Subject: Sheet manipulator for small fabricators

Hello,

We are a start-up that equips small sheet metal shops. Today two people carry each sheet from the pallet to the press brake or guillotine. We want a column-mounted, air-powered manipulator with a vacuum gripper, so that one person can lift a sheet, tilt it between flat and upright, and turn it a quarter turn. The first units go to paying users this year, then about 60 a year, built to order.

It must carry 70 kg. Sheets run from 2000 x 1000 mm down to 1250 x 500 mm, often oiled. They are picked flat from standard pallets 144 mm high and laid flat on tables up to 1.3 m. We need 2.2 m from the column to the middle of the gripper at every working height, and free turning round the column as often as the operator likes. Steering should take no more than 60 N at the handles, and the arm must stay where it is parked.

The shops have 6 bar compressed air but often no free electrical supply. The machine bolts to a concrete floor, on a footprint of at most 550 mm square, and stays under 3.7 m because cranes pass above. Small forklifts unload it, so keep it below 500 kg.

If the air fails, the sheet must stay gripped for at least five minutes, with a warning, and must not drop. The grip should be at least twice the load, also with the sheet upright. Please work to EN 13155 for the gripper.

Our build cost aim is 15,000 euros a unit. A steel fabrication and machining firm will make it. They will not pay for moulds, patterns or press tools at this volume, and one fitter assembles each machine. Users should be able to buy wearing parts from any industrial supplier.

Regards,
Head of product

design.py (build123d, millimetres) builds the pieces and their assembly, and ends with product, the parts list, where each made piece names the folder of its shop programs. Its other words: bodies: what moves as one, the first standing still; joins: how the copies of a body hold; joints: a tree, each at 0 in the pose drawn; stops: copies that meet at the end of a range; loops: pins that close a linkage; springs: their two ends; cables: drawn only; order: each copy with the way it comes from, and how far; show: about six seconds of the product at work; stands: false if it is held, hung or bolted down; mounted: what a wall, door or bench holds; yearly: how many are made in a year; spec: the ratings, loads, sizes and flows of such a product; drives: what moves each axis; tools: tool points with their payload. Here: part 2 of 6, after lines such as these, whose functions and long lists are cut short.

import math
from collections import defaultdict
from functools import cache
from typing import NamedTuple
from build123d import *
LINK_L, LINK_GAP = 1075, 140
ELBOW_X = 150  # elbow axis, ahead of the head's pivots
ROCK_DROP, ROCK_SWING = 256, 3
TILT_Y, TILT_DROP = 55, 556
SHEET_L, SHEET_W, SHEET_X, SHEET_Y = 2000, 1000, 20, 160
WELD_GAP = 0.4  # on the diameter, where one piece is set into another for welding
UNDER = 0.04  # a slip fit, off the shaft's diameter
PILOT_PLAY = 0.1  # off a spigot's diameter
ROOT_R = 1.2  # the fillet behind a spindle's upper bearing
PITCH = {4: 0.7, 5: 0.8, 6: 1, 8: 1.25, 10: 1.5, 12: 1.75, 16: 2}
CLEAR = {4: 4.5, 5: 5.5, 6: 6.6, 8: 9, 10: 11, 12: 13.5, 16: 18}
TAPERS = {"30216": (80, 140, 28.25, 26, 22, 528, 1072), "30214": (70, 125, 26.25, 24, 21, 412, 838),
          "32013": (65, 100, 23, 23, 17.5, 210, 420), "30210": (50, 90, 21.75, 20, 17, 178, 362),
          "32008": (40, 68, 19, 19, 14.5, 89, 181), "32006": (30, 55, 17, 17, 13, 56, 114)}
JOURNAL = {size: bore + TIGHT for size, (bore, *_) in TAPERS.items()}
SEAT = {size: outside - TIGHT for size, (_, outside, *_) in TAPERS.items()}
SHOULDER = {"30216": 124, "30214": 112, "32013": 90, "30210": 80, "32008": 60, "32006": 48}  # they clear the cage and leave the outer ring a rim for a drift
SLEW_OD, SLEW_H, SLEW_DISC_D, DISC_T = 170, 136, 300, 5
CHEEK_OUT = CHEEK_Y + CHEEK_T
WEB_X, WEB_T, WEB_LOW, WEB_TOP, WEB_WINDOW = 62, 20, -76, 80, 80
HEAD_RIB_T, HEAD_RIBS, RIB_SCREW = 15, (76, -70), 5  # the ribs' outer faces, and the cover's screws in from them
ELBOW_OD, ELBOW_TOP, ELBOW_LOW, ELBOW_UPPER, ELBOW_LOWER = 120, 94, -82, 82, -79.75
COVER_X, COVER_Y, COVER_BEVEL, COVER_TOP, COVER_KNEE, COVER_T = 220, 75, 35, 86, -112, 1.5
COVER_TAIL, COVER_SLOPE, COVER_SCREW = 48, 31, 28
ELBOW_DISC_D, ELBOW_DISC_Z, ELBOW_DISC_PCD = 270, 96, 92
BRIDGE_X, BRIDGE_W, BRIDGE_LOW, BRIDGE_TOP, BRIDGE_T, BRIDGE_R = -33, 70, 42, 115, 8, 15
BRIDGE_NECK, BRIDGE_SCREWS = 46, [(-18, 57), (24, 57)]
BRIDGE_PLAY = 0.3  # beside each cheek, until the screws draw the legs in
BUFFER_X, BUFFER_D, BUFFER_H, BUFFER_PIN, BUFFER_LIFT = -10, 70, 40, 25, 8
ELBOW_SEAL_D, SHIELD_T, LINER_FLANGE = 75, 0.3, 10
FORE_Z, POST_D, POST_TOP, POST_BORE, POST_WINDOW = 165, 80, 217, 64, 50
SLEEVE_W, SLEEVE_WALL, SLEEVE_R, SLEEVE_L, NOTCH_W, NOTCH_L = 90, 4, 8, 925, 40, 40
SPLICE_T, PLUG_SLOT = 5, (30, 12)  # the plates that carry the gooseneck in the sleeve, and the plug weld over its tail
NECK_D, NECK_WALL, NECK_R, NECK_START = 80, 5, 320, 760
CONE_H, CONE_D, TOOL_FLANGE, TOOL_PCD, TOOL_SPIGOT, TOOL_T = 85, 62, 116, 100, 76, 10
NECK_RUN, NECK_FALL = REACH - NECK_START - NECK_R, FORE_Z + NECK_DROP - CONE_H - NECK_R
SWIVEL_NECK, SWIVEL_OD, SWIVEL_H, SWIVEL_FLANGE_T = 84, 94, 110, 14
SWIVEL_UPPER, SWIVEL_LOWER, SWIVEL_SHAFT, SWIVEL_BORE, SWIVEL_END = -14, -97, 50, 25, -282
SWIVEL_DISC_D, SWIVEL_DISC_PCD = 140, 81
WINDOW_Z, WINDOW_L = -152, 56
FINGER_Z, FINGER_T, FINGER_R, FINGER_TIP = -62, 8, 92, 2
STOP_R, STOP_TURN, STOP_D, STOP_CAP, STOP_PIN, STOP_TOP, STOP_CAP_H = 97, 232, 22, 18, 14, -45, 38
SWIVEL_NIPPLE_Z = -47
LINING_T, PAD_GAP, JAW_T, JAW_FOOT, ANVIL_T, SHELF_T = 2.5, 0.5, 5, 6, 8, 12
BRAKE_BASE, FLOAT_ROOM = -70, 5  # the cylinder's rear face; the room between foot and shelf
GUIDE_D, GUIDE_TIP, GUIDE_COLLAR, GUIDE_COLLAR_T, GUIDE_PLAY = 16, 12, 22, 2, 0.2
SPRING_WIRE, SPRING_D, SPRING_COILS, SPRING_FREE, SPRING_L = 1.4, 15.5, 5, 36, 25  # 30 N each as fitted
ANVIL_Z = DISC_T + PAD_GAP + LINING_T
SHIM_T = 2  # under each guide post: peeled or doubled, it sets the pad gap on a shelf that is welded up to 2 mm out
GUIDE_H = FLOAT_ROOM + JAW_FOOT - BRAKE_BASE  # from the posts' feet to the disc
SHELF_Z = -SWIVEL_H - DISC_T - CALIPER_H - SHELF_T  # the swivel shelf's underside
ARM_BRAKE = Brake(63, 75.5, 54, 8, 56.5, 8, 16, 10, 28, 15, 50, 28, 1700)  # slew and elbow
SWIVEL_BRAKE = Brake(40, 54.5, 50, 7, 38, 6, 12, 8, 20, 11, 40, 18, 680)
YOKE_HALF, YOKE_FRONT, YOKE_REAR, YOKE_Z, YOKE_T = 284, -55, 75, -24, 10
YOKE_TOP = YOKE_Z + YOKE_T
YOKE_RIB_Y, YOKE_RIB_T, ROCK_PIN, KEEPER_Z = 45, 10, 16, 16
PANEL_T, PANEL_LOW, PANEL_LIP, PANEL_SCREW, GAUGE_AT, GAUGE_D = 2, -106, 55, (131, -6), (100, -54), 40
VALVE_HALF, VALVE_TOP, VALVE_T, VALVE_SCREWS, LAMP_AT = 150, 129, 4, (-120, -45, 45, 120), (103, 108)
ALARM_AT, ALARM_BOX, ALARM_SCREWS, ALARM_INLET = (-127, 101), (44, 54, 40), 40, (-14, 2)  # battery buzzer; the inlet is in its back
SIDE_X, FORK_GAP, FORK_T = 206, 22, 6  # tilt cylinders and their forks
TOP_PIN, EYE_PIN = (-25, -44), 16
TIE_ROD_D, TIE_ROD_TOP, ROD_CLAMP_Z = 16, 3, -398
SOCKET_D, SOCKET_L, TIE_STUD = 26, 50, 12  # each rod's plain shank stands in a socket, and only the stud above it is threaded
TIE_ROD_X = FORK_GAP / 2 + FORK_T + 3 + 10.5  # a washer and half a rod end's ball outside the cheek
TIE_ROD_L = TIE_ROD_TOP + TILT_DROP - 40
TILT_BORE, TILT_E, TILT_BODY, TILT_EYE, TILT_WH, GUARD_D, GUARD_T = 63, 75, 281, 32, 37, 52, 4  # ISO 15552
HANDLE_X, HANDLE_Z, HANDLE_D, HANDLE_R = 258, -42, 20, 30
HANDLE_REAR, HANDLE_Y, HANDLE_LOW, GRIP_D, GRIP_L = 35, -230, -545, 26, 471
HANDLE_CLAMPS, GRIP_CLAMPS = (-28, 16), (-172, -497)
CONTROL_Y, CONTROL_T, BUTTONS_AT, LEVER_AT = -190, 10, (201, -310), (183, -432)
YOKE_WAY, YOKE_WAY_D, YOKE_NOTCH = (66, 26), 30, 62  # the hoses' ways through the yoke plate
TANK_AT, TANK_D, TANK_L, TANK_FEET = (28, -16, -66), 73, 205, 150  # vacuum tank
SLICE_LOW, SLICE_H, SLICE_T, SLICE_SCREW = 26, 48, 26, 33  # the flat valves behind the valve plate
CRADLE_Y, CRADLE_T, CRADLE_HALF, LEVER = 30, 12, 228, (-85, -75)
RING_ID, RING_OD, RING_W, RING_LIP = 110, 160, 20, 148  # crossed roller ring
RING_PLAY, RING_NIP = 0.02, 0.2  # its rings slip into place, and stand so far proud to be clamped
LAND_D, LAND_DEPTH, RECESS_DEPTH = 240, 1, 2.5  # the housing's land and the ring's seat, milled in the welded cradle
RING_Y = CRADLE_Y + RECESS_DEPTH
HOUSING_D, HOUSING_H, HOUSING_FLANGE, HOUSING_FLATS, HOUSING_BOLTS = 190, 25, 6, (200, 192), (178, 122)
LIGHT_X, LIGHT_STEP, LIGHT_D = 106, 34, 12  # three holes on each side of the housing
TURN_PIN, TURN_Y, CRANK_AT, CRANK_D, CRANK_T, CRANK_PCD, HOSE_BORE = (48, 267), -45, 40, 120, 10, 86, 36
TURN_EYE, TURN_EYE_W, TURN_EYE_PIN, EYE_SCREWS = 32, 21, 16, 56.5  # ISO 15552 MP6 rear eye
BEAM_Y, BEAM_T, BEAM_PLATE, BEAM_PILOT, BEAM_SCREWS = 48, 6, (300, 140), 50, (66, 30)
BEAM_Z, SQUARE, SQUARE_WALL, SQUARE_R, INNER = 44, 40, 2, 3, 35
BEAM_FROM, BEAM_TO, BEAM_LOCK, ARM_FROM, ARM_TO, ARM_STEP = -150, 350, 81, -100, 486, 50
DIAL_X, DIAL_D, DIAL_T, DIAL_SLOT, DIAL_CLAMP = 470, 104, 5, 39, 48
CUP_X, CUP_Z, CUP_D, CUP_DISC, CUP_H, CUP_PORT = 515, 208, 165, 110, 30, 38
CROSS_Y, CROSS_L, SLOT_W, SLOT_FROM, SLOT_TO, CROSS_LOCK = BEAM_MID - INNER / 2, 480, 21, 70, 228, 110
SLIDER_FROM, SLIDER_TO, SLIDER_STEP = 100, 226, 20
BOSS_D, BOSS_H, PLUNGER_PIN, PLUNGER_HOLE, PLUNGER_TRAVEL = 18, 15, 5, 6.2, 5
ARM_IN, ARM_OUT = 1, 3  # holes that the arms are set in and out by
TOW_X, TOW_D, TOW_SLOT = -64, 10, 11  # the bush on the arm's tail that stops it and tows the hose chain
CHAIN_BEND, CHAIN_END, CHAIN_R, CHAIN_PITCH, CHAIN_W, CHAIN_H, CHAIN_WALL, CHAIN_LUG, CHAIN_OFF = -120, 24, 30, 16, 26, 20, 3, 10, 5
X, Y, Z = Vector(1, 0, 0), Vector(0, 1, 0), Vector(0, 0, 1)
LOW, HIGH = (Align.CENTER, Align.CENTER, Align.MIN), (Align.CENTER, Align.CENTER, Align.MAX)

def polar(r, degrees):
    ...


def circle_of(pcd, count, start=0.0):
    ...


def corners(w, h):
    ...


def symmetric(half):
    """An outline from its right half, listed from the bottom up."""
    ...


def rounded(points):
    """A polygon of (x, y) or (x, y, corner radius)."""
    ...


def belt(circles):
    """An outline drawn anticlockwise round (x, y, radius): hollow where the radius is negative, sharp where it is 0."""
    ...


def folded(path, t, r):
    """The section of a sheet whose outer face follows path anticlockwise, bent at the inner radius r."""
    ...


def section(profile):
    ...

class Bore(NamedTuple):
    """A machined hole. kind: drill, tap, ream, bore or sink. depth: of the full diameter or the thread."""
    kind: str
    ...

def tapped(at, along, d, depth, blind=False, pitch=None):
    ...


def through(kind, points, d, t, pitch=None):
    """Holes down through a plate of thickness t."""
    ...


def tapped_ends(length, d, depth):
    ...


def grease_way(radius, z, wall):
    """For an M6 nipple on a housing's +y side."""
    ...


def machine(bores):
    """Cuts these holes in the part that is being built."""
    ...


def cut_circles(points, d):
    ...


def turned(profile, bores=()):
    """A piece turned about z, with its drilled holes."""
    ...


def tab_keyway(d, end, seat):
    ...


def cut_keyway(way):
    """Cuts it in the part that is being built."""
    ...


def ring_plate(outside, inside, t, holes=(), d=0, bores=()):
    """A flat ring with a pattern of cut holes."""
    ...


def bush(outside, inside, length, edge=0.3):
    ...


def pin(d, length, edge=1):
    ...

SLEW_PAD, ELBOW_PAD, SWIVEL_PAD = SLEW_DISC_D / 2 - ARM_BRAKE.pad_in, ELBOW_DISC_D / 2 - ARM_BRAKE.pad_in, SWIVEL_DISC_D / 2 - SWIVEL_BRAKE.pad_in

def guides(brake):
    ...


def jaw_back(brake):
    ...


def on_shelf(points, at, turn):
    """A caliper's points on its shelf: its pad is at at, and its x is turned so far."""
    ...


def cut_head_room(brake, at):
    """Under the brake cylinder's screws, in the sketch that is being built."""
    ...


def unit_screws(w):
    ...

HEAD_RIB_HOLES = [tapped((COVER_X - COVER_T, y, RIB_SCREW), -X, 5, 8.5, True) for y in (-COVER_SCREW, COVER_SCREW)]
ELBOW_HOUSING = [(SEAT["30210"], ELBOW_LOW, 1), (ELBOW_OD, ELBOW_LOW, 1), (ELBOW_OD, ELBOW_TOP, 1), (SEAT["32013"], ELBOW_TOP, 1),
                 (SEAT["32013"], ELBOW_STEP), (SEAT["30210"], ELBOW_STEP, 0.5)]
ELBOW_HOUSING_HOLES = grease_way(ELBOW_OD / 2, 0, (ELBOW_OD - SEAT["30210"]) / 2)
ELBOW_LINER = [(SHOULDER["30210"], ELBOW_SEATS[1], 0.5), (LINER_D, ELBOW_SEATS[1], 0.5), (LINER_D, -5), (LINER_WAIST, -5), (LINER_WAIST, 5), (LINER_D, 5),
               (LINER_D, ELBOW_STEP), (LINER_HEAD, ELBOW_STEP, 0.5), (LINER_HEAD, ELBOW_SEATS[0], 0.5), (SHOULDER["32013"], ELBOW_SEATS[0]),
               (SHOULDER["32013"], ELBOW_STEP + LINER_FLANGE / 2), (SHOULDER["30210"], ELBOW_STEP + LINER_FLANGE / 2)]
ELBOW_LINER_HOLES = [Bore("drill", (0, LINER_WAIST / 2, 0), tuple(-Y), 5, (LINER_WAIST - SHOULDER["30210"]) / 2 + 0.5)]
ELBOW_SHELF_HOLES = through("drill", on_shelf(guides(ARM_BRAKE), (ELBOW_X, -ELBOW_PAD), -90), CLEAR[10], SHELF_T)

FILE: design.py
@cache
def make_head_rib():
    x, y, root = COVER_X - COVER_T, COVER_Y - COVER_T - 1, WEB_X + WEB_T
    with BuildPart() as part:
        with BuildSketch():
            add(rounded([(root, -y), (x - COVER_BEVEL, -y, 5), (x, COVER_BEVEL - y, 5), (x, y - COVER_BEVEL, 5), (x - COVER_BEVEL, y, 5), (root, y)]))
            cut_circles([(ELBOW_X, 0)], ELBOW_OD + WELD_GAP)
        extrude(amount=HEAD_RIB_T)
        machine(HEAD_RIB_HOLES)
    return part.part


@cache
def make_elbow_housing():
    return turned(ELBOW_HOUSING, ELBOW_HOUSING_HOLES)


@cache
def make_elbow_liner():  # its waist leads the grease to the cross hole
    return turned(ELBOW_LINER, ELBOW_LINER_HOLES)


@cache
def make_elbow_shelf():
    back = -ELBOW_PAD - jaw_back(ARM_BRAKE)
    with BuildPart() as part:
        with BuildSketch():
            add(rounded([(28, -CHEEK_OUT), (28, -CHEEK_OUT - 16, 6), (ELBOW_X - 46, back, 20), (ELBOW_X + 46, back, 8),
                         (ELBOW_X + 46, -ELBOW_PAD, 10), (ELBOW_X - 10, -CHEEK_OUT - 12, 10), (WEB_X + WEB_T, -CHEEK_OUT - 12, 3), (WEB_X + WEB_T, -CHEEK_OUT)]))
            cut_head_room(ARM_BRAKE, (ELBOW_X, -ELBOW_PAD))
        extrude(amount=SHELF_T)
        machine(ELBOW_SHELF_HOLES)
    return part.part


COVER_PATH = [(COVER_TAIL, -COVER_Y), (COVER_X - COVER_BEVEL, -COVER_Y), (COVER_X, COVER_BEVEL - COVER_Y),
              (COVER_X, COVER_Y - COVER_BEVEL), (COVER_X - COVER_BEVEL, COVER_Y), (COVER_TAIL, COVER_Y)]
COVER_BREAK = COVER_X - COVER_BEVEL - 8  # where its floor begins to fall
COVER_LOW = COVER_KNEE - (COVER_BREAK - COVER_TAIL) * math.tan(math.radians(COVER_SLOPE))
COVER_SIDE = [(COVER_BREAK, COVER_KNEE), (COVER_TAIL, COVER_LOW), (COVER_TAIL, -120), (WEB_X + WEB_T + 2, WEB_LOW - 6), (WEB_X + WEB_T + 2, COVER_TOP)]
COVER_SCREWS = [(y, z - math.copysign(RIB_SCREW, z)) for z in HEAD_RIBS for y in (-COVER_SCREW, COVER_SCREW)]


@cache
def make_elbow_cover():
    with BuildPart() as part:
        with BuildSketch(Plane.XY.offset(COVER_LOW)):
            add(folded(COVER_PATH, COVER_T, COVER_T))
        extrude(amount=COVER_TOP - COVER_LOW)
        with BuildSketch(Plane.XZ):
            add(rounded(COVER_SIDE + [(COVER_X + 1, COVER_TOP), (COVER_X + 1, COVER_KNEE)]))
        extrude(amount=COVER_Y + 1, both=True, mode=Mode.INTERSECT)
        with BuildSketch(Plane.YZ.offset(COVER_X)):
            with Locations(*COVER_SCREWS):
                Circle(CLEAR[5] / 2)
        extrude(amount=-COVER_T, mode=Mode.SUBTRACT)
    return part.part


@cache
def make_cover_floor():
    with BuildPart() as part:
        with BuildSketch(Plane.XZ):
            add(folded([(COVER_X, COVER_KNEE), (COVER_BREAK, COVER_KNEE), (COVER_TAIL, COVER_LOW)], COVER_T, COVER_T))
        extrude(amount=COVER_Y, both=True)
        with BuildSketch(Plane.XY.offset(COVER_TOP)):
            add(rounded(COVER_PATH))
        extrude(amount=-2 * LINK_GAP - 20, mode=Mode.INTERSECT)
    return part.part


BRIDGE_HALF = CHEEK_OUT + BRIDGE_PLAY + BRIDGE_T
BUFFER_POST = pin(BUFFER_PIN, BRIDGE_T + BUFFER_LIFT + BUFFER_H)


@cache
def make_buffer_post():
    return turned(BUFFER_POST)


@cache
def make_stop_bridge():
    with BuildPart() as part:
        with BuildSketch(Plane.YZ.offset(BRIDGE_X)):
            add(folded([(BRIDGE_HALF, BRIDGE_LOW), (BRIDGE_HALF, BRIDGE_TOP), (-BRIDGE_HALF, BRIDGE_TOP), (-BRIDGE_HALF, BRIDGE_LOW)], BRIDGE_T, BRIDGE_R))
        extrude(amount=BRIDGE_W)
        front, neck, bend = BRIDGE_X + BRIDGE_W, BRIDGE_X + BRIDGE_NECK, BRIDGE_TOP - BRIDGE_T - BRIDGE_R
        with BuildSketch(Plane.XZ):
            add(rounded([(BRIDGE_X, BRIDGE_LOW, 13), (front, BRIDGE_LOW, 13), (front, bend - 22, 13), (neck, bend - 1), (neck, BRIDGE_TOP + 1), (BRIDGE_X, BRIDGE_TOP + 1)]))
            cut_circles(BRIDGE_SCREWS, CLEAR[8])
        extrude(amount=BRIDGE_HALF + 1, both=True, mode=Mode.INTERSECT)
        with Locations((BUFFER_X, 0, BRIDGE_TOP)):
            Hole((BUFFER_PIN + WELD_GAP) / 2, BRIDGE_T)
    return part.part


# ======== Forearm and swivel ========

COLLAR_Z, COLLAR_T, ELBOW_END = ELBOW_DISC_Z + DISC_T, 9, -95
ELBOW_SPINDLE = [(25, ELBOW_END, 1), (50, ELBOW_END, 1.2), (50, ELBOW_LOWER), (47.6, ELBOW_LOWER), (47.6, ELBOW_LOWER + 3),
                 (JOURNAL["30210"], ELBOW_LOWER + 3), (JOURNAL["30210"], -55), (63, -55, 3), (63, 56), (JOURNAL["32013"], 56, 0.5),
                 (JOURNAL["32013"], ELBOW_UPPER, -ROOT_R), (ELBOW_SEAL_D, ELBOW_UPPER, 1), (ELBOW_SEAL_D, COLLAR_Z),
                 (106, COLLAR_Z, 0.5), (106, COLLAR_Z + COLLAR_T, 0.5), (POST_D - 0.2, COLLAR_Z + COLLAR_T), (POST_D - 0.2, POST_TOP, 1),
                 (POST_BORE, POST_TOP, 1), (POST_BORE, 120), (25, 120, 3)]
ELBOW_SPINDLE_THREADS = [(50, 1.5, ELBOW_END, ELBOW_LOWER)]
ELBOW_KEYWAY = tab_keyway(50, ELBOW_END, ELBOW_LOWER)
ELBOW_SPINDLE_HOLES = [tapped((*p, COLLAR_Z), Z, 5, COLLAR_T) for p in circle_of(ELBOW_DISC_PCD, 6, 30)]
ELBOW_DISC_HOLES = through("sink", circle_of(ELBOW_DISC_PCD, 6, 30), CLEAR[5], DISC_T)


@cache
def make_elbow_spindle():
    with BuildPart() as part:
        with BuildSketch(Plane.XZ):
            add(section(ELBOW_SPINDLE))
        revolve(axis=Axis.Z)
        with BuildSketch(Plane.YZ):  # the hoses' way into the sleeve
            with Locations((0, FORE_Z)):
                Circle(POST_WINDOW / 2)
        extrude(amount=POST_D, mode=Mode.SUBTRACT)
        cut_keyway(ELBOW_KEYWAY)
        machine(ELBOW_SPINDLE_HOLES)
    return part.part


@cache
def make_elbow_disc():
    return ring_plate(ELBOW_DISC_D, ELBOW_SEAL_D + WELD_GAP, DISC_T, bores=ELBOW_DISC_HOLES)


PLUG_X = NECK_START + SPLICE_T


@cache
def make_forearm_sleeve():
    with BuildPart() as part:
        with BuildSketch(Plane.YZ):
            RectangleRounded(SLEEVE_W, SLEEVE_W, SLEEVE_R)
            RectangleRounded(SLEEVE_W - 2 * SLEEVE_WALL, SLEEVE_W - 2 * SLEEVE_WALL, SLEEVE_R - SLEEVE_WALL, mode=Mode.SUBTRACT)
        extrude(amount=SLEEVE_L)
        Cylinder(POST_D / 2, SLEEVE_W, mode=Mode.SUBTRACT)
        with BuildSketch(Plane.XZ):
            with Locations((SLEEVE_L, 0)):
                SlotOverall(2 * NOTCH_L, NOTCH_W)
        extrude(amount=SLEEVE_W, both=True, mode=Mode.SUBTRACT)
        with BuildSketch():
            with Locations((PLUG_X, 0)):
                SlotOverall(*PLUG_SLOT)
        extrude(amount=SLEEVE_W, mode=Mode.SUBTRACT)
    return part.part


# Two saddles close the sleeve's mouth round the gooseneck, and a plate on its tail fills the sleeve's bore: the overlap carries the
# 850 N m of the rated load as a couple of 5 and 6.5 kN, which is 11 MPa in the saddles' seams.
@cache
def make_splice_saddle():
    with BuildPart() as part:
        with BuildSketch():
            add(rounded(symmetric([(SLEEVE_W / 2, NOTCH_W / 2), (SLEEVE_W / 2, SLEEVE_W / 2, SLEEVE_R)])))
            cut_circles([(0, 0)], NECK_D + WELD_GAP)
        extrude(amount=SPLICE_T)
    return part.part


@cache
def make_tail_plate():  # it bears on the sleeve's roof
    side = SLEEVE_W - 2 * SLEEVE_WALL - WELD_GAP
    with BuildPart() as part:
        with BuildSketch():
            with Locations((0, WELD_GAP / 2)):
                RectangleRounded(side, side, SLEEVE_R - SLEEVE_WALL)
            cut_circles([(0, 0)], NECK_D - 2 * NECK_WALL)
        extrude(amount=SPLICE_T)
    return part.part


def bent_tube(d, wall, first, r, second):
    """Along x, then a right angle toward y; solid if it has no wall."""
    with BuildPart() as part:
        with BuildLine():
            FilletPolyline((0, 0), (first + r, 0), (first + r, r + second), radius=r)
        with BuildSketch(Plane.YZ):
            Circle(d / 2)
            if wall:
                cut_circles([(0, 0)], d - 2 * wall)
        sweep()
    return part.part


@cache
def make_gooseneck():
    return bent_tube(NECK_D, NECK_WALL, NECK_RUN, NECK_R, NECK_FALL)


NECK_CONE = [(TOOL_SPIGOT + 0.2, 0, 0.5), (TOOL_FLANGE, 0, 0.5), (TOOL_FLANGE, TOOL_T, 0.5), (CONE_D, TOOL_T), (CONE_D, 20), (NECK_D, CONE_H),
             (NECK_D - 2 * NECK_WALL - 4, CONE_H), (CONE_D - 18, 20), (CONE_D - 18, 4), (TOOL_SPIGOT + 0.2, 4)]
NECK_CONE_HOLES = [Bore("drill", (*p, 0), tuple(Z), CLEAR[8], TOOL_T) for p in circle_of(TOOL_PCD, 6)]


@cache
def make_neck_cone():
    return turned(NECK_CONE, NECK_CONE_HOLES)


SWIVEL_SEATS = SWIVEL_UPPER - TAPERS["32008"][2], SWIVEL_LOWER + TAPERS["32008"][2]
SWIVEL_HOUSING = [(SEAT["32008"], -SWIVEL_H, 1), (SWIVEL_OD, -SWIVEL_H, 0.5),
                  *(p for z in (-98, -82) for p in ((SWIVEL_OD, z), (SWIVEL_OD - 3, z), (SWIVEL_OD - 3, z + 3), (SWIVEL_OD, z + 3))),
                  (SWIVEL_OD, FINGER_Z), (SWIVEL_NECK, FINGER_Z), (SWIVEL_NECK, -SWIVEL_FLANGE_T), (TOOL_FLANGE, -SWIVEL_FLANGE_T, 0.5), (TOOL_FLANGE, 0, 0.5),
                  (TOOL_SPIGOT, 0), (TOOL_SPIGOT, 3, 0.5), (SEAT["32008"], 3, 1), (SEAT["32008"], SWIVEL_SEATS[0]),
                  (SHOULDER["32008"], SWIVEL_SEATS[0]), (SHOULDER["32008"], SWIVEL_SEATS[1]), (SEAT["32008"], SWIVEL_SEATS[1])]
SWIVEL_HOUSING_HOLES = ([Bore("drill", (*p, 0), tuple(-Z), CLEAR[8], SWIVEL_FLANGE_T) for p in circle_of(TOOL_PCD, 6)]
                        + [tapped((*p, -SWIVEL_H), Z, 5, 9, True) for p in circle_of(SWIVEL_DISC_PCD, 4, 45)]
                        + grease_way(SWIVEL_NECK / 2, SWIVEL_NIPPLE_Z, (SWIVEL_NECK - SHOULDER["32008"]) / 2))
SWIVEL_DISC_HOLES = through("sink", circle_of(SWIVEL_DISC_PCD, 4, 45), CLEAR[5], DISC_T)
SWIVEL_SPINDLE = [(0, SWIVEL_END), (SWIVEL_SHAFT, SWIVEL_END, 1), (SWIVEL_SHAFT, SWIVEL_LOWER, 1),
                  (JOURNAL["32008"], SWIVEL_LOWER), (JOURNAL["32008"], SWIVEL_UPPER - 3),
                  (37.6, SWIVEL_UPPER - 3), (37.6, SWIVEL_UPPER), (40, SWIVEL_UPPER), (40, -2, 1.2), (SWIVEL_BORE, -2, 1),
                  (SWIVEL_BORE, -180), (0, -180 - 0.3 * SWIVEL_BORE)]
SWIVEL_SPINDLE_THREADS = [(40, 1.5, -2, SWIVEL_UPPER)]
SWIVEL_KEYWAY = tab_keyway(40, -2, SWIVEL_UPPER)
SWIVEL_SPINDLE_HOLES = [Bore("ream", (0, -SWIVEL_SHAFT / 2, -ROCK_DROP), tuple(Y), 18, SWIVEL_SHAFT)]


@cache
def make_swivel_housing():
    return turned(SWIVEL_HOUSING, SWIVEL_HOUSING_HOLES)


@cache
def make_swivel_disc():
    return ring_plate(SWIVEL_DISC_D, SWIVEL_SHAFT + 4, DISC_T, bores=SWIVEL_DISC_HOLES)


@cache
def make_swivel_spindle():
    with BuildPart() as part:
        with BuildSketch(Plane.XZ):
            add(section(SWIVEL_SPINDLE))
        revolve(axis=Axis.Z)
        with BuildSketch(Plane.YZ):  # the hoses' way out
            with Locations((0, WINDOW_Z)):
                SlotOverall(WINDOW_L, SWIVEL_BORE - 2, rotation=90)
        extrude(amount=SWIVEL_SHAFT, mode=Mode.SUBTRACT)
        cut_keyway(SWIVEL_KEYWAY)
        machine(SWIVEL_SPINDLE_HOLES)
    return part.part


@cache
def make_stop_finger():
    with BuildPart() as part:
        with BuildSketch():
            add(belt([(30, -14, 0), (FINGER_R, 0, FINGER_TIP), (30, 14, 0)]))
            cut_circles([(0, 0)], SWIVEL_NECK + 0.2)
        extrude(amount=FINGER_T)
    return part.part


SWIVEL_SHELF_HOLES = through("drill", on_shelf(guides(SWIVEL_BRAKE), (0, -SWIVEL_PAD), -90), CLEAR[10], SHELF_T)
STOP_L = STOP_TOP - SHELF_Z
STOP_POST = [(0, 0), (STOP_D, 0, 0.5), (STOP_D, STOP_L - STOP_CAP_H, 2), (STOP_PIN + 0.06, STOP_L - STOP_CAP_H),
             (STOP_PIN + 0.06, STOP_L - 3, 0.5), (0, STOP_L - 3)]
STOP_SLEEVE = bush(STOP_CAP, STOP_PIN, STOP_CAP_H)


@cache
def make_swivel_shelf():
    front = -SWIVEL_PAD - jaw_back(SWIVEL_BRAKE) + 8
    with BuildPart() as part:
        with BuildSketch():
            add(belt([(0, 0, 40), (*polar(STOP_R, STOP_TURN), 23), (-34, front, 8), (34, front, 8)]))
            cut_circles([(0, 0)], SWIVEL_SHAFT + WELD_GAP)
            cut_circles([polar(STOP_R, STOP_TURN)], STOP_D + WELD_GAP)
            cut_head_room(SWIVEL_BRAKE, (0, -SWIVEL_PAD))
        extrude(amount=SHELF_T)
        machine(SWIVEL_SHELF_HOLES)
    return part.part


@cache
def make_stop_post():
    return turned(STOP_POST)


@cache
def make_stop_sleeve():
    return turned(STOP_SLEEVE)


# ======== Brake calipers: x points away from the disc's axis ========
# Each floats on two guide posts, so that both linings bite and neither drags; springs lift it back against the posts' washers.

GUIDE_L = GUIDE_H + ANVIL_Z + ANVIL_T
SPRING_SEAT = GUIDE_L - ANVIL_T - SPRING_L
GUIDE_POST = [(0, 0), (GUIDE_COLLAR, 0, 0.3), (GUIDE_COLLAR, GUIDE_COLLAR_T), (GUIDE_D - GUIDE_PLAY, GUIDE_COLLAR_T), (GUIDE_D - GUIDE_PLAY, SPRING_SEAT, 0.3),
              (GUIDE_TIP - GUIDE_PLAY, SPRING_SEAT), (GUIDE_TIP - GUIDE_PLAY, GUIDE_L, 0.5), (0, GUIDE_L)]
GUIDE_POST_HOLES = [tapped((0, 0, 0), Z, 10, 21, True), tapped((0, 0, GUIDE_L), -Z, 6, 10.5, True)]


def jaw_y(brake):
    """The inner faces of a caliper's sides."""
    return math.ceil(brake.e / 2 + 0.5)


def carrier_t(brake):
    return -BRAKE_BASE - brake.length - brake.wh - LINING_T - PAD_GAP


def carrier_profile(brake):
    d, neck = brake.thread, brake.thread - 1.4 * PITCH[brake.thread]
    return [(0, -10), (d, -10, 1), (d, -2.5), (neck, -2.5), (neck, 0), (brake.pad, 0, 0.3), (brake.pad, carrier_t(brake)), (0, carrier_t(brake))]


def carrier_threads(brake):
    return [(brake.thread, PITCH[brake.thread], -10, -2.5)]


def foot_holes(brake):
    return through("drill", guides(brake), GUIDE_D, JAW_FOOT)


def anvil_holes(brake):
    return through("drill", guides(brake), GUIDE_TIP, ANVIL_T)


def jaw_foot(brake):
    front, back, half = -jaw_y(brake), jaw_back(brake), jaw_y(brake) + JAW_T + 4
    with BuildPart() as part:
        with BuildSketch():
            add(rounded([(front, -half, 4), (back, -half, 4), (back, half, 4), (front, half, 4)]))
            cut_circles(corners(brake.tg, brake.tg), CLEAR[brake.screw])
        extrude(amount=JAW_FOOT)
        machine(foot_holes(brake))
    return part.part


def jaw_side(brake):
    back, throat = jaw_back(brake) - 2, brake.pad_in + 4
    with BuildPart() as part:
        with BuildSketch():
            add(rounded([(-20, BRAKE_BASE), (back, BRAKE_BASE), (back, ANVIL_Z), (throat, ANVIL_Z), (throat, -6, 3), (-20, -6, 8)]))
        extrude(amount=JAW_T)
    return part.part


def jaw_anvil(brake):
    r, back, half = brake.pad / 2, jaw_back(brake), jaw_y(brake) + JAW_T + 4
    with BuildPart() as part:
        with BuildSketch():
            add(rounded([(-r, -r - 4, 3), (brake.pad_in, -half, 5), (back, -half, 5), (back, half, 5), (brake.pad_in, half, 5), (-r, r + 4, 3)]))
        extrude(amount=ANVIL_T)
        machine(anvil_holes(brake))
    return part.part


@cache
def make_caliper_foot():
    return jaw_foot(ARM_BRAKE)


@cache
def make_caliper_side():
    return jaw_side(ARM_BRAKE)


@cache
def make_caliper_anvil():
    return jaw_anvil(ARM_BRAKE)


@cache
def make_pad_carrier():
    return turned(carrier_profile(ARM_BRAKE))


@cache
def make_swivel_caliper_foot():
    return jaw_foot(SWIVEL_BRAKE)


@cache
def make_swivel_caliper_side():
    return jaw_side(SWIVEL_BRAKE)


@cache
def make_swivel_caliper_anvil():
    return jaw_anvil(SWIVEL_BRAKE)


@cache
def make_swivel_pad_carrier():
    return turned(carrier_profile(SWIVEL_BRAKE))


@cache
def make_guide_post():
    return turned(GUIDE_POST, GUIDE_POST_HOLES)


@cache
def make_caliper_spring():
    return ring_plate(SPRING_D, SPRING_D - 2 * SPRING_WIRE, SPRING_L)


# ======== Yoke ========

TIE_RODS = [s * SIDE_X + k * TIE_ROD_X for s in (-1, 1) for k in (-1, 1)]
CLAMP_SCREWS = 32  # DIN 3015, group 3
YOKE_WINDOW = round(SWIVEL_SHAFT / math.cos(math.radians(ROCK_SWING)) - 2 * YOKE_Z * math.tan(math.radians(ROCK_SWING)), 1)
TANK_SCREWS = [(TANK_AT[0] + s * TANK_FEET / 2, TANK_AT[1]) for s in (-1, 1)]
YOKE_HOLES = through("drill", [(s * HANDLE_X + k * CLAMP_SCREWS / 2, y) for s in (-1, 1) for k in (-1, 1) for y in HANDLE_CLAMPS] + TANK_SCREWS, CLEAR[6], YOKE_T)
STUD_HOLES = through("drill", [(x, TILT_Y) for x in TIE_RODS], TIE_STUD + 0.5, YOKE_T)
ROCK_HOLE = through("ream", [(0, 0)], ROCK_PIN, YOKE_RIB_T)
FRONT_RIB_HOLES = ROCK_HOLE + through("tap", [(0, KEEPER_Z), PANEL_SCREW, (-PANEL_SCREW[0], PANEL_SCREW[1])], 6, YOKE_RIB_T)
REAR_RIB_HOLES = ROCK_HOLE + through("tap", [(x, 2) for x in VALVE_SCREWS], 6, YOKE_RIB_T)
YOKE_LUG_HOLES = through("ream", [(0, TOP_PIN[1])], EYE_PIN, FORK_T)


@cache
def make_yoke_plate():
    with BuildPart() as part:
        with BuildSketch():
            add(rounded(symmetric([(YOKE_HALF, YOKE_FRONT, 6), (YOKE_HALF, YOKE_REAR - 30, 10), (YOKE_HALF - 28, YOKE_REAR, 10),
                                   (VALVE_HALF + 16, YOKE_REAR, 6), (VALVE_HALF + 4, YOKE_NOTCH, 6)])))
            RectangleRounded(YOKE_WINDOW, SWIVEL_SHAFT + 6, 8, mode=Mode.SUBTRACT)  # its sides stop the rocking
            cut_circles([YOKE_WAY], YOKE_WAY_D)
        extrude(amount=YOKE_T)
        machine(YOKE_HOLES + STUD_HOLES)
    return part.part


@cache
def make_yoke_front_rib():
    with BuildPart() as part:
        with BuildSketch():
            add(rounded(symmetric([(YOKE_HALF - 12, YOKE_TOP), (YOKE_HALF - 12, YOKE_TOP + 5), (170, 15, 40), (48, 15, 60), (0, 31, 30)])))
        extrude(amount=YOKE_RIB_T)
        machine(FRONT_RIB_HOLES)
    return part.part


@cache
def make_yoke_rear_rib():
    with BuildPart() as part:
        with BuildSketch():
            add(rounded(symmetric([(VALVE_HALF, YOKE_TOP), (VALVE_HALF, 15, 8), (48, 15, 60), (0, 31, 30)])))
        extrude(amount=YOKE_RIB_T)
        machine(REAR_RIB_HOLES)
    return part.part


@cache
def make_yoke_lug():
    with BuildPart() as part:
        with BuildSketch():
            add(belt([(24, YOKE_Z, 0), (-24, YOKE_Z, 0), (0, TOP_PIN[1], 16)]))
        extrude(amount=FORK_T)
        machine(YOKE_LUG_HOLES)
    return part.part


ROCK_PIN_L = 2 * (YOKE_RIB_Y + YOKE_RIB_T) - 1
ROCK_SHAFT, ROCK_SHAFT_HOLES = pin(ROCK_PIN - UNDER, ROCK_PIN_L, 0.5), [tapped((0, 0, ROCK_PIN_L), -Z, 6, 12, True)]
ROCK_SPACER = bush(24, ROCK_PIN + 0.2, YOKE_RIB_Y - SWIVEL_SHAFT / 2 - 0.3)
KEEPER_T = 3


@cache
def make_rock_pin():
    return turned(ROCK_SHAFT, ROCK_SHAFT_HOLES)


@cache
def make_rock_spacer():
    return turned(ROCK_SPACER)


@cache
def make_pin_keeper():
    with BuildPart() as part:
        with BuildSketch():
            add(belt([(0, 0, 13), (0, KEEPER_Z, 9)]))
            cut_circles([(0, 0), (0, KEEPER_Z)], CLEAR[6])
        extrude(amount=KEEPER_T)
    return part.part


PANEL_HALF = 122
PANEL_FACE = [(PANEL_HALF, PANEL_LOW + 2 * PANEL_T + 4), (140, -48, 10), (142, 2, 6)]
PANEL_HOLES = [(PANEL_SCREW, CLEAR[6]), ((-PANEL_SCREW[0], PANEL_SCREW[1]), CLEAR[6]), ((-GAUGE_AT[0], GAUGE_AT[1]), GAUGE_D + 0.4), ((0, -62), 22),
               (GAUGE_AT, 28), *(((GAUGE_AT[0] + a, GAUGE_AT[1] + b), 4.5) for a, b in circle_of(38, 4))]
PANEL_NOTCH = 22


@cache
def make_gauge_panel():
    """Its face lies on z = 0 and its lip points to -z."""
    with BuildPart() as part:
        with BuildSketch():
            add(rounded(symmetric(PANEL_FACE)))
            Circle(PANEL_NOTCH, mode=Mode.SUBTRACT)
            for at, d in PANEL_HOLES:
                cut_circles([at], d)
        extrude(amount=-PANEL_T)
        with BuildSketch(Plane.YZ):
            add(folded([(PANEL_FACE[0][1], 0), (PANEL_LOW, 0), (PANEL_LOW, -PANEL_LIP)], PANEL_T, PANEL_T))
        extrude(amount=PANEL_HALF, both=True)
    return part.part


class Slice(NamedTuple):
    """A flat bought valve on the back of the valve plate: its width, its ports below and above, and its places across the yoke."""
    w: float
    below: int
    above: int
    places: list


# They and their hoses stay ahead of the plane that the upright frame turns in
YOKE_UNITS = {"Vacuum ejector": Slice(50, 2, 0, [-122]), "Vacuum valve": Slice(54, 3, 2, [-65]), "Logic block": Slice(66, 1, 3, [0]),
              "Tilt valve": Slice(54, 3, 0, [65]), "Cylinder valve": Slice(54, 3, 0, [122])}
SLICE_SCREWS = [(x + a, SLICE_SCREW) for unit in YOKE_UNITS.values() for x in unit.places for a, _ in unit_screws(unit.w)]
VALVE_PLATE_HOLES = through("tap", [LAMP_AT], 12, VALVE_T, pitch=1) + through("tap", SLICE_SCREWS, 5, VALVE_T)
SPARE_HOLES = [(-98, 90), (31, 76), (49, 76)]
ALARM_FIXINGS = [(ALARM_AT[0], ALARM_AT[1] + s * ALARM_SCREWS / 2) for s in (1, -1)]
ALARM_WAY = (ALARM_AT[0] + ALARM_INLET[0], ALARM_AT[1] + ALARM_INLET[1])  # for its vacuum tube


@cache
def make_valve_plate():
    with BuildPart() as part:
        with BuildSketch():
            add(rounded(symmetric([(VALVE_HALF, YOKE_TOP + 6, 3), (VALVE_HALF, VALVE_TOP, 3)])))
            cut_circles([(x, 2) for x in VALVE_SCREWS] + SPARE_HOLES + ALARM_FIXINGS + [ALARM_WAY], CLEAR[6])
        extrude(amount=VALVE_T)
        machine(VALVE_PLATE_HOLES)
    return part.part


# A knock at 0.5 m/s with the rated sheet bends each rod to 410 MPa at its socket's mouth, under half of its yield.
TIE_SHOULDER = TIE_ROD_L - TIE_ROD_TOP + YOKE_Z
TIE_ROD = [(0, 0), (TIE_ROD_D, 0, 1.2), (TIE_ROD_D, TIE_SHOULDER - SOCKET_L - 4), (TIE_ROD_D - UNDER, TIE_SHOULDER - SOCKET_L - 2),
           (TIE_ROD_D - UNDER, TIE_SHOULDER, 0.3), (TIE_STUD, TIE_SHOULDER), (TIE_STUD, TIE_ROD_L, 1.2), (0, TIE_ROD_L)]
TIE_ROD_THREADS = [(16, 1.5, 0, 38), (TIE_STUD, PITCH[TIE_STUD], TIE_ROD_L, TIE_SHOULDER + 6)]
ROD_SOCKET, ROD_SOCKET_HOLES = bush(SOCKET_D, TIE_ROD_D, SOCKET_L, 0.5), through("ream", [(0, 0)], TIE_ROD_D, SOCKET_L)
FORK_PIN_L, TILT_PIN_L = FORK_GAP + 2 * FORK_T - 0.4, 2 * TIE_ROD_X + 21 - 0.4
FORK_PIN, FORK_PIN_HOLES = pin(EYE_PIN - UNDER, FORK_PIN_L, 0.5), tapped_ends(FORK_PIN_L, 6, 10.5)
TILT_PIN, TILT_PIN_HOLES = pin(EYE_PIN - UNDER, TILT_PIN_L, 0.5), tapped_ends(TILT_PIN_L, 8, 17)
TILT_SPACER_L = FORK_GAP - 0.5
TILT_SPACER = bush(24, EYE_PIN + 0.2, TILT_SPACER_L)
HANDLE_RUN, HANDLE_FALL = HANDLE_REAR - HANDLE_Y - HANDLE_R, HANDLE_Z - HANDLE_LOW - HANDLE_R
BUTTON_SCREWS, LEVER_SCREWS = 76, 26
CONTROL_HOLES = through("drill", [(x, z + s * apart / 2) for (x, z), apart in ((BUTTONS_AT, BUTTON_SCREWS), (LEVER_AT, LEVER_SCREWS)) for s in (1, -1)],
                        CLEAR[5], CONTROL_T)


@cache
def make_tie_rod():
    return turned(TIE_ROD)


@cache
def make_rod_socket():
    return turned(ROD_SOCKET)


@cache
def make_fork_pin():
    return turned(FORK_PIN, FORK_PIN_HOLES)


@cache
def make_tilt_pin():
    return turned(TILT_PIN, TILT_PIN_HOLES)


@cache
def make_tilt_spacer():
    return turned(TILT_SPACER)


@cache
def make_guard_disc():
    return ring_plate(GUARD_D, 16.5, GUARD_T)


@cache
def make_handle():
    return bent_tube(HANDLE_D, 0, HANDLE_RUN, HANDLE_R, HANDLE_FALL)


@cache
def make_control_bar():
    (bx, bz), (lx, lz), top = BUTTONS_AT, LEVER_AT, HANDLE_Z + 15
    with BuildPart() as part:
        with BuildSketch():
            add(rounded([(lx - 12, lz - 26, 4), (bx, lz - 26, 4), (bx, bz - 58, 4), (bx + 12, bz - 48, 4), (bx + 12, bz + 48, 4), (bx, bz + 58, 4),
                         (bx, top - 22, 8), (HANDLE_X - 24, top - 22, 4), (HANDLE_X - 14, top - 30, 4), (HANDLE_X + 15, top - 30, 14), (HANDLE_X + 15, top, 14),
                         (lx, top, 3), (lx, lz + 36, 4), (lx - 12, lz + 26, 4)]))
            cut_circles([(HANDLE_X, HANDLE_Z)], HANDLE_D + WELD_GAP)
        extrude(amount=CONTROL_T)
        machine(CONTROL_HOLES)
    return part.part


# ======== Cradle and H-frame ========

POST_OD, POST_PIN, POST_SPIGOT, EYE_W = 22, 12, 14, 16

CRADLE_HOLES = through("tap", corners(*HOUSING_BOLTS), 8, CRADLE_T - LAND_DEPTH)
CRADLE_TOOLING = through("drill", [(-SIDE_X, -40), (SIDE_X, -40), (0, 170)], CLEAR[6], CRADLE_T)  # they hold the cradle on the mill
RECESS_D, HOUSING_POCKET = RING_OD + PILOT_PLAY, RING_W - RING_NIP - RECESS_DEPTH + LAND_DEPTH
CRADLE_CHEEK_HOLES = through("ream", [(0, 0), LEVER], EYE_PIN, FORK_T)
RING_HOUSING = [(RING_OD + RING_PLAY, 0, 1), (236, 0), (236, HOUSING_FLANGE), (HOUSING_D, HOUSING_FLANGE), (HOUSING_D, HOUSING_H, 2), (RING_LIP, HOUSING_H, 1),
                (RING_LIP, HOUSING_POCKET), (RING_OD + RING_PLAY, HOUSING_POCKET)]
RING_HOUSING_HOLES = through("drill", corners(*HOUSING_BOLTS), CLEAR[8], HOUSING_FLANGE)
ROTOR_BACK, ROTOR_FACE = RING_Y - BEAM_Y, RING_W - RING_NIP
ROTOR_HUB = [(HOSE_BORE, ROTOR_BACK - 4, 1), (BEAM_PILOT, ROTOR_BACK - 4, 0.5), (BEAM_PILOT, ROTOR_BACK), (122, ROTOR_BACK, 0.5), (122, 0, 0.5),
             (RING_ID - RING_PLAY, 0), (RING_ID - RING_PLAY, ROTOR_FACE, 1), (HOSE_BORE, ROTOR_FACE, 1)]
CRANK_SCREWS = circle_of(CRANK_PCD, 6, 15)
ROTOR_HUB_HOLES = ([tapped((*p, ROTOR_FACE), -Z, 8, 13, True) for p in CRANK_SCREWS]
                   + [tapped((*p, ROTOR_BACK), Z, 8, 13, True) for p in corners(*BEAM_SCREWS)])
CRANK_HOLES = through("drill", CRANK_SCREWS, CLEAR[8], CRANK_T)
CRANK_Y = RING_Y - RING_W - CRANK_T  # the crank plate's front


def post(reach, d, width, screw):
    """A welded post with a journal of diameter d for a cylinder's eye, whose middle is reach from its foot."""
    length, end = reach - width / 2, reach + width / 2 - 0.2
    return [(0, -8), (POST_SPIGOT, -8, 0.5), (POST_SPIGOT, 0), (POST_OD, 0), (POST_OD, length - 6), (d + 3, length - 2), (d + 3, length),
            (d - UNDER, length), (d - UNDER, end, 0.5), (0, end)], [tapped((0, 0, end), -Z, screw, 2 * screw + 0.5, True)]


TURN_EYE_ROOM = TURN_EYE_W + 0.6
CYLINDER_POST, CYLINDER_POST_HOLES = post(CRADLE_Y - TURN_Y, TURN_EYE_PIN, TURN_EYE_ROOM, 8)
CRANK_POST, CRANK_POST_HOLES = post(CRANK_Y - TURN_Y, POST_PIN, EYE_W, 6)


@cache
def make_cradle_plate():
    with BuildPart() as part:
        with BuildSketch():
            add(rounded(symmetric([(60, -106, 200), (CRADLE_HALF, -82, 4), (CRADLE_HALF, 46, 6), (76, 113, 15), (70, TURN_PIN[1] + 22, 18)])))
            cut_circles([(0, 0)], RING_LIP)
            for s in (1, -1):
                add(rounded([(s * 122, -57, 6), (s * 175, -52, 8), (s * 175, 26, 6), (s * 122, 50, 6)]), mode=Mode.SUBTRACT)
                cut_circles([(s * LIGHT_X, k * LIGHT_STEP) for k in (-1, 0, 1)], LIGHT_D)
            cut_circles([(s * TURN_PIN[0], TURN_PIN[1]) for s in (1, -1)], POST_SPIGOT + WELD_GAP)
        extrude(amount=CRADLE_T)
        with Locations((0, 0, CRADLE_T)):
            for d, depth in ((LAND_D, LAND_DEPTH), (RECESS_D, RECESS_DEPTH)):
                Cylinder(d / 2, depth, align=HIGH, mode=Mode.SUBTRACT)
        machine(CRADLE_HOLES + CRADLE_TOOLING)
    return part.part


@cache
def make_cradle_cheek():
    lobe = (LEVER[0] + 2, LEVER[1] - 46)
    with BuildPart() as part:
        with BuildSketch():
            add(belt([(CRADLE_Y, -76, 0), (CRADLE_Y, 38, 0), (0, 0, 24), (*LEVER, 19), (LEVER[0] - 24, LEVER[1] - 29, -12), (*lobe, 13), (-18, LEVER[1] - 78, -56)]))
            cut_circles([lobe], 10)
        extrude(amount=FORK_T)
        machine(CRADLE_CHEEK_HOLES)
    return part.part


@cache
def make_ring_housing():
    with BuildPart() as part:
        with BuildSketch(Plane.XZ):
            add(section(RING_HOUSING))
        revolve(axis=Axis.Z)
        Box(*HOUSING_FLATS, HOUSING_H, align=LOW, mode=Mode.INTERSECT)
        machine(RING_HOUSING_HOLES)
    return part.part


@cache
def make_rotor_hub():
    return turned(ROTOR_HUB, ROTOR_HUB_HOLES)


@cache
def make_crank_plate():
    pins = [(CRANK_AT, CRANK_AT), (-CRANK_AT, -CRANK_AT)]
    with BuildPart() as part:
        with BuildSketch():
            add(belt([(0, 0, CRANK_D / 2), (*pins[0], 15), (0, 0, CRANK_D / 2), (*pins[1], 15)]))
            cut_circles([(0, 0)], HOSE_BORE)
            cut_circles(pins, POST_SPIGOT + WELD_GAP)
        extrude(amount=CRANK_T)
        machine(CRANK_HOLES)
    return part.part


@cache
def make_cylinder_post():
    return turned(CYLINDER_POST, CYLINDER_POST_HOLES)


@cache
def make_crank_post():
    return turned(CRANK_POST, CRANK_POST_HOLES)


@cache
def make_beam_plate():
    with BuildPart() as part:
        with BuildSketch():
            RectangleRounded(*BEAM_PLATE, 8)
            cut_circles([(0, 0)], BEAM_PILOT + WELD_GAP)
            cut_circles(corners(*BEAM_SCREWS), CLEAR[8])
        extrude(amount=BEAM_T)
    return part.part


def square_tube(w, start, end):
    """Adds a square tube along x to the part that is being built."""
    outer = rounded(symmetric([(w / 2, -w / 2, SQUARE_R), (w / 2, w / 2, SQUARE_R)]))
    half = w / 2 - SQUARE_WALL
    inner = rounded(symmetric([(half, -half, SQUARE_R - SQUARE_WALL), (half, half, SQUARE_R - SQUARE_WALL)]))
    extrude(Plane.YZ.offset(start) * Face(outer.outer_wire(), [inner.outer_wire()]), amount=end - start, dir=X)


ARM_ENDS = -ARM_IN * ARM_STEP, ARM_OUT * ARM_STEP
TOW_MIDDLE, TOW_SLOT_L = TOW_X + sum(ARM_ENDS) / 2, ARM_ENDS[1] - ARM_ENDS[0] + TOW_D + 0.1
TOW_L = (SQUARE - INNER) / 2 + CHAIN_OFF
TOW_BUSH = bush(TOW_D, CLEAR[6], TOW_L)
CHAIN_FIXED = (CHAIN_END + CHAIN_LUG, -2 * CHAIN_R)
CHAIN_BRACKET_HOLES = through("tap", [CHAIN_FIXED], 6, CHAIN_OFF)
BEAM_CLAMP = BEAM_TO - 12
BEAM_SLEEVE_HOLES = [Bore("drill", (BEAM_LOCK, 0, -SQUARE / 2), tuple(Z), 10.5, SQUARE_WALL),
                     Bore("drill", (BEAM_CLAMP, -SQUARE / 2, 0), tuple(Y), CLEAR[6], SQUARE_WALL)]
BEAM_ARM_HOLES = ([Bore("drill", (BEAM_LOCK + ARM_STEP * k, 0, -INNER / 2), tuple(Z), PLUNGER_HOLE, SQUARE_WALL) for k in range(-ARM_OUT, ARM_IN + 1)]
                  + [Bore("drill", (DIAL_X, -INNER / 2, 0), tuple(Y), CLEAR[10], INNER), Bore("drill", (TOW_X, INNER / 2, 0), tuple(-Y), CLEAR[6], SQUARE_WALL)])
CLAMP_AT = polar(DIAL_SLOT, 180 + DIAL_CLAMP)
EAR_T = 6
CROSSBAR_HOLES = [Bore("drill", (s * CROSS_LOCK, 0, -s * SQUARE / 2), tuple(Z * s), 10.5, SQUARE_WALL) for s in (1, -1)]
SLIDER_HOLES = ([Bore("drill", (CUP_Z, -INNER / 2, 0), tuple(Y), 10.2, INNER)]
                + [Bore("drill", (CROSS_LOCK + SLIDER_STEP * k, 0, -INNER / 2), tuple(Z), PLUNGER_HOLE, 8, True) for k in range(5)])
PLUNGER_BOSS, PLUNGER_BOSS_HOLES = bush(BOSS_D, 9, BOSS_H), [tapped((0, 0, BOSS_H), -Z, 10, BOSS_H, pitch=1)]
CLAMP_BOSS_H = 8
CLAMP_BOSS, CLAMP_BOSS_HOLES = bush(14, 5, CLAMP_BOSS_H), [tapped((0, 0, CLAMP_BOSS_H), -Z, 6, CLAMP_BOSS_H)]
ARM_SPACER_L = INNER - 2 * SQUARE_WALL - 0.1
ARM_SPACER = bush(18, CLEAR[10], ARM_SPACER_L)
STEM_L = SHEET_Y - CUP_H - (CROSS_Y + (SQUARE + INNER) / 2)
STEM_D, STEM_FOOT, STEM_TOP = 18, -20, STEM_L + INNER + 14
CUP_STEM = [(0, STEM_FOOT), (12, STEM_FOOT, 1.2), (12, -3.5), (9.4, -3.5), (9.4, 0), (STEM_D, 0, 0.5), (STEM_D, STEM_L, 0.5), (10, STEM_L), (10, STEM_TOP, 1), (0, STEM_TOP)]
CUP_STEM_THREADS = [(12, 1.75, STEM_FOOT, -3.5), (10, 1.5, STEM_TOP, STEM_L + INNER - 4)]


@cache
def make_beam_sleeve():
    with BuildPart() as part:
        square_tube(SQUARE, BEAM_FROM, BEAM_TO)
        with BuildSketch(Plane.XZ):  # its ends stop the arm
            with Locations((TOW_MIDDLE, 0)):
                SlotOverall(TOW_SLOT_L, TOW_SLOT)
        extrude(amount=-SQUARE, mode=Mode.SUBTRACT)
        machine(BEAM_SLEEVE_HOLES)
    return part.part


@cache
def make_tow_bush():
    return turned(TOW_BUSH)


@cache
def make_chain_bracket():
    (x, z), top = CHAIN_FIXED, -CHAIN_H / 2 - 2
    with BuildPart() as part:
        with BuildSketch():
            add(belt([(x + 16, top, 0), (x - 16, top, 0), (x, z, 9)]))
        extrude(amount=CHAIN_OFF)
        machine(CHAIN_BRACKET_HOLES)
    return part.part


@cache
def make_beam_arm():
    with BuildPart() as part:
        square_tube(INNER, ARM_FROM, ARM_TO)
        machine(BEAM_ARM_HOLES)
    return part.part


@cache
def make_clamp_ear():
    x, y = CLAMP_AT
    with BuildPart() as part:
        with BuildSketch():
            add(belt([(x + 16, -INNER / 2, 0), (x - 16, -INNER / 2, 0), (x, y, 11)]))
            cut_circles([CLAMP_AT], CLEAR[8])
        extrude(amount=EAR_T)
    return part.part


@cache
def make_angle_plate():
    tab = CUP_X - DIAL_X + SQUARE / 2 - 4
    with BuildPart() as part:
        with BuildSketch():
            Circle(DIAL_D / 2)
            add(rounded([(0, -23), (tab, -23, 2), (tab, 23, 2), (0, 23)]))
            with Locations((CUP_X - DIAL_X, 46), (CUP_X - DIAL_X, -46)):
                Rectangle(SQUARE, 46, mode=Mode.SUBTRACT)
            SlotArc(Edge.make_circle(DIAL_SLOT, start_angle=80, end_angle=280), CLEAR[8], mode=Mode.SUBTRACT)
            cut_circles([(0, 0)], CLEAR[10])
        extrude(amount=DIAL_T)
    return part.part


@cache
def make_crossbar():
    with BuildPart() as part:
        square_tube(SQUARE, -CROSS_L / 2, CROSS_L / 2)
        with BuildSketch(Plane.XZ):
            with Locations(((SLOT_FROM + SLOT_TO) / 2, 0), (-(SLOT_FROM + SLOT_TO) / 2, 0)):
                SlotOverall(SLOT_TO - SLOT_FROM, SLOT_W)
        extrude(amount=SQUARE, both=True, mode=Mode.SUBTRACT)
        machine(CROSSBAR_HOLES)
    return part.part


@cache
def make_cup_slider():
    with BuildPart() as part:
        with BuildSketch(Plane.YZ.offset(SLIDER_FROM)):
            RectangleRounded(INNER, INNER, 1)
        extrude(amount=SLIDER_TO - SLIDER_FROM)
        machine(SLIDER_HOLES)
    return part.part


@cache
def make_plunger_boss():
    return turned(PLUNGER_BOSS, PLUNGER_BOSS_HOLES)


@cache
def make_clamp_boss():
    return turned(CLAMP_BOSS, CLAMP_BOSS_HOLES)


@cache
def make_arm_spacer():  # keeps the pivot screw from crushing the tube
    return turned(ARM_SPACER)


@cache
def make_cup_stem():
    return turned(CUP_STEM)


# ======== Bought parts, to their catalogue sizes ========

CAP_HEADS = {6: (10, 5), 8: (13, 6), 12: (18, 10), 16: (24, 14)}  # ISO 4762: head, key
BUTTON_HEADS = {5: (9.5, 3), 6: (10.5, 4), 8: (14, 5), 10: (17.5, 6)}  # ISO 7380
NUTS = {8: (13, 6.8), 10: (16, 8.4), 12: (18, 10.8), 16: (24, 14.8), 20: (30, 18)}  # ISO 4032: across flats, height
WASHERS = {8: (16, 8.4, 1.6), 10: (20, 10.5, 2), 12: (24, 13, 2.5), 16: (30, 17, 3)}  # ISO 7089
LARGE_WASHERS = {6: (18, 6.4, 1.6), 8: (24, 8.4, 2)}  # ISO 7093
ROD_ENDS = {12: (16, 12, 30, 22.2, 50, 22, 17.5, 19), 16: (21, 15, 38, 28.6, 64, 28, 22, 22),
            20: (25, 18, 46, 34.9, 77, 33, 27.5, 30)}  # ISO 12240-4: ball and eye width, eye, ball, length, thread, shank, hexagon


def socket_screw(profile, key, top, depth):
    with BuildPart() as part:
        with BuildSketch(Plane.XZ):
            add(section(profile))
        revolve(axis=Axis.Z)
        with BuildSketch(Plane.XY.offset(top)):
            RegularPolygon(key / 2, 6, major_radius=False)
        extrude(amount=-depth, mode=Mode.SUBTRACT)
    return part.part


def shank(d, length):
    return [(0, -length), (d, -length, 0.5)]


@cache
def make_cap_screw(d, length):
    head, key = CAP_HEADS[d]
    return socket_screw([*shank(d, length), (d, 0), (head, 0), (head, d, 0.09 * d), (0, d)], key, d, 0.55 * d)


@cache
def make_button_screw(d, length):
    head, key = BUTTON_HEADS[d]
    return socket_screw([*shank(d, length), (d, 0), (head, 0), (head, 0.08 * d), (0.88 * head, 0.26 * d), (0.68 * head, 0.44 * d), (1.2 * key, 0.55 * d), (0, 0.55 * d)], key, 0.55 * d, 0.35 * d)


@cache
def make_countersunk_screw(d, length):
    return socket_screw([*shank(d, length), (d, -0.62 * d), (2.24 * d, 0), (0, 0)], 0.6 * d, 0, 0.4 * d)


@cache
def make_set_screw(d, length):
    return socket_screw([*shank(d, length), (d, 0), (0, 0)], d / 2, 0, 0.55 * d)


@cache
def make_threaded_rod(d, length):
    return turned([*shank(d, length), (d, 0, 0.5), (0, 0)])


def hexagon_nut(d, flats, height):
    edge = min(0.062 * flats, height / 4)
    with BuildPart() as part:
        with BuildSketch(Plane.XZ):
            add(section([(d, 0), (flats, 0), (1.16 * flats, edge), (1.16 * flats, height - edge), (flats, height), (d, height)]))
        revolve(axis=Axis.Z)
        with BuildSketch():
            RegularPolygon(flats / 2 + 0.001, 6, major_radius=False)
        extrude(amount=height, mode=Mode.INTERSECT)
    return part.part


@cache
def make_hex_screw(d, length):  # ISO 4017
    with BuildPart() as part:
        with BuildSketch(Plane.XZ):
            add(section([*shank(d, length), (d, 0), (0, 0)]))
        revolve(axis=Axis.Z)
        with BuildSketch():
            RegularPolygon(NUTS[d][0] / 2, 6, major_radius=False)
        extrude(amount=0.625 * d)
    return part.part


@cache
def make_nut(d):
    return hexagon_nut(d, *NUTS[d])


@cache
def make_thin_nut(d):
    return hexagon_nut(d, NUTS[d][0], d / 2)


@cache
def make_washer(d):
    return ring_plate(*WASHERS[d])


@cache
def make_large_washer(d):
    return ring_plate(*LARGE_WASHERS[d])


@cache
def make_peel_shim():
    return ring_plate(GUIDE_COLLAR, CLEAR[10], SHIM_T)
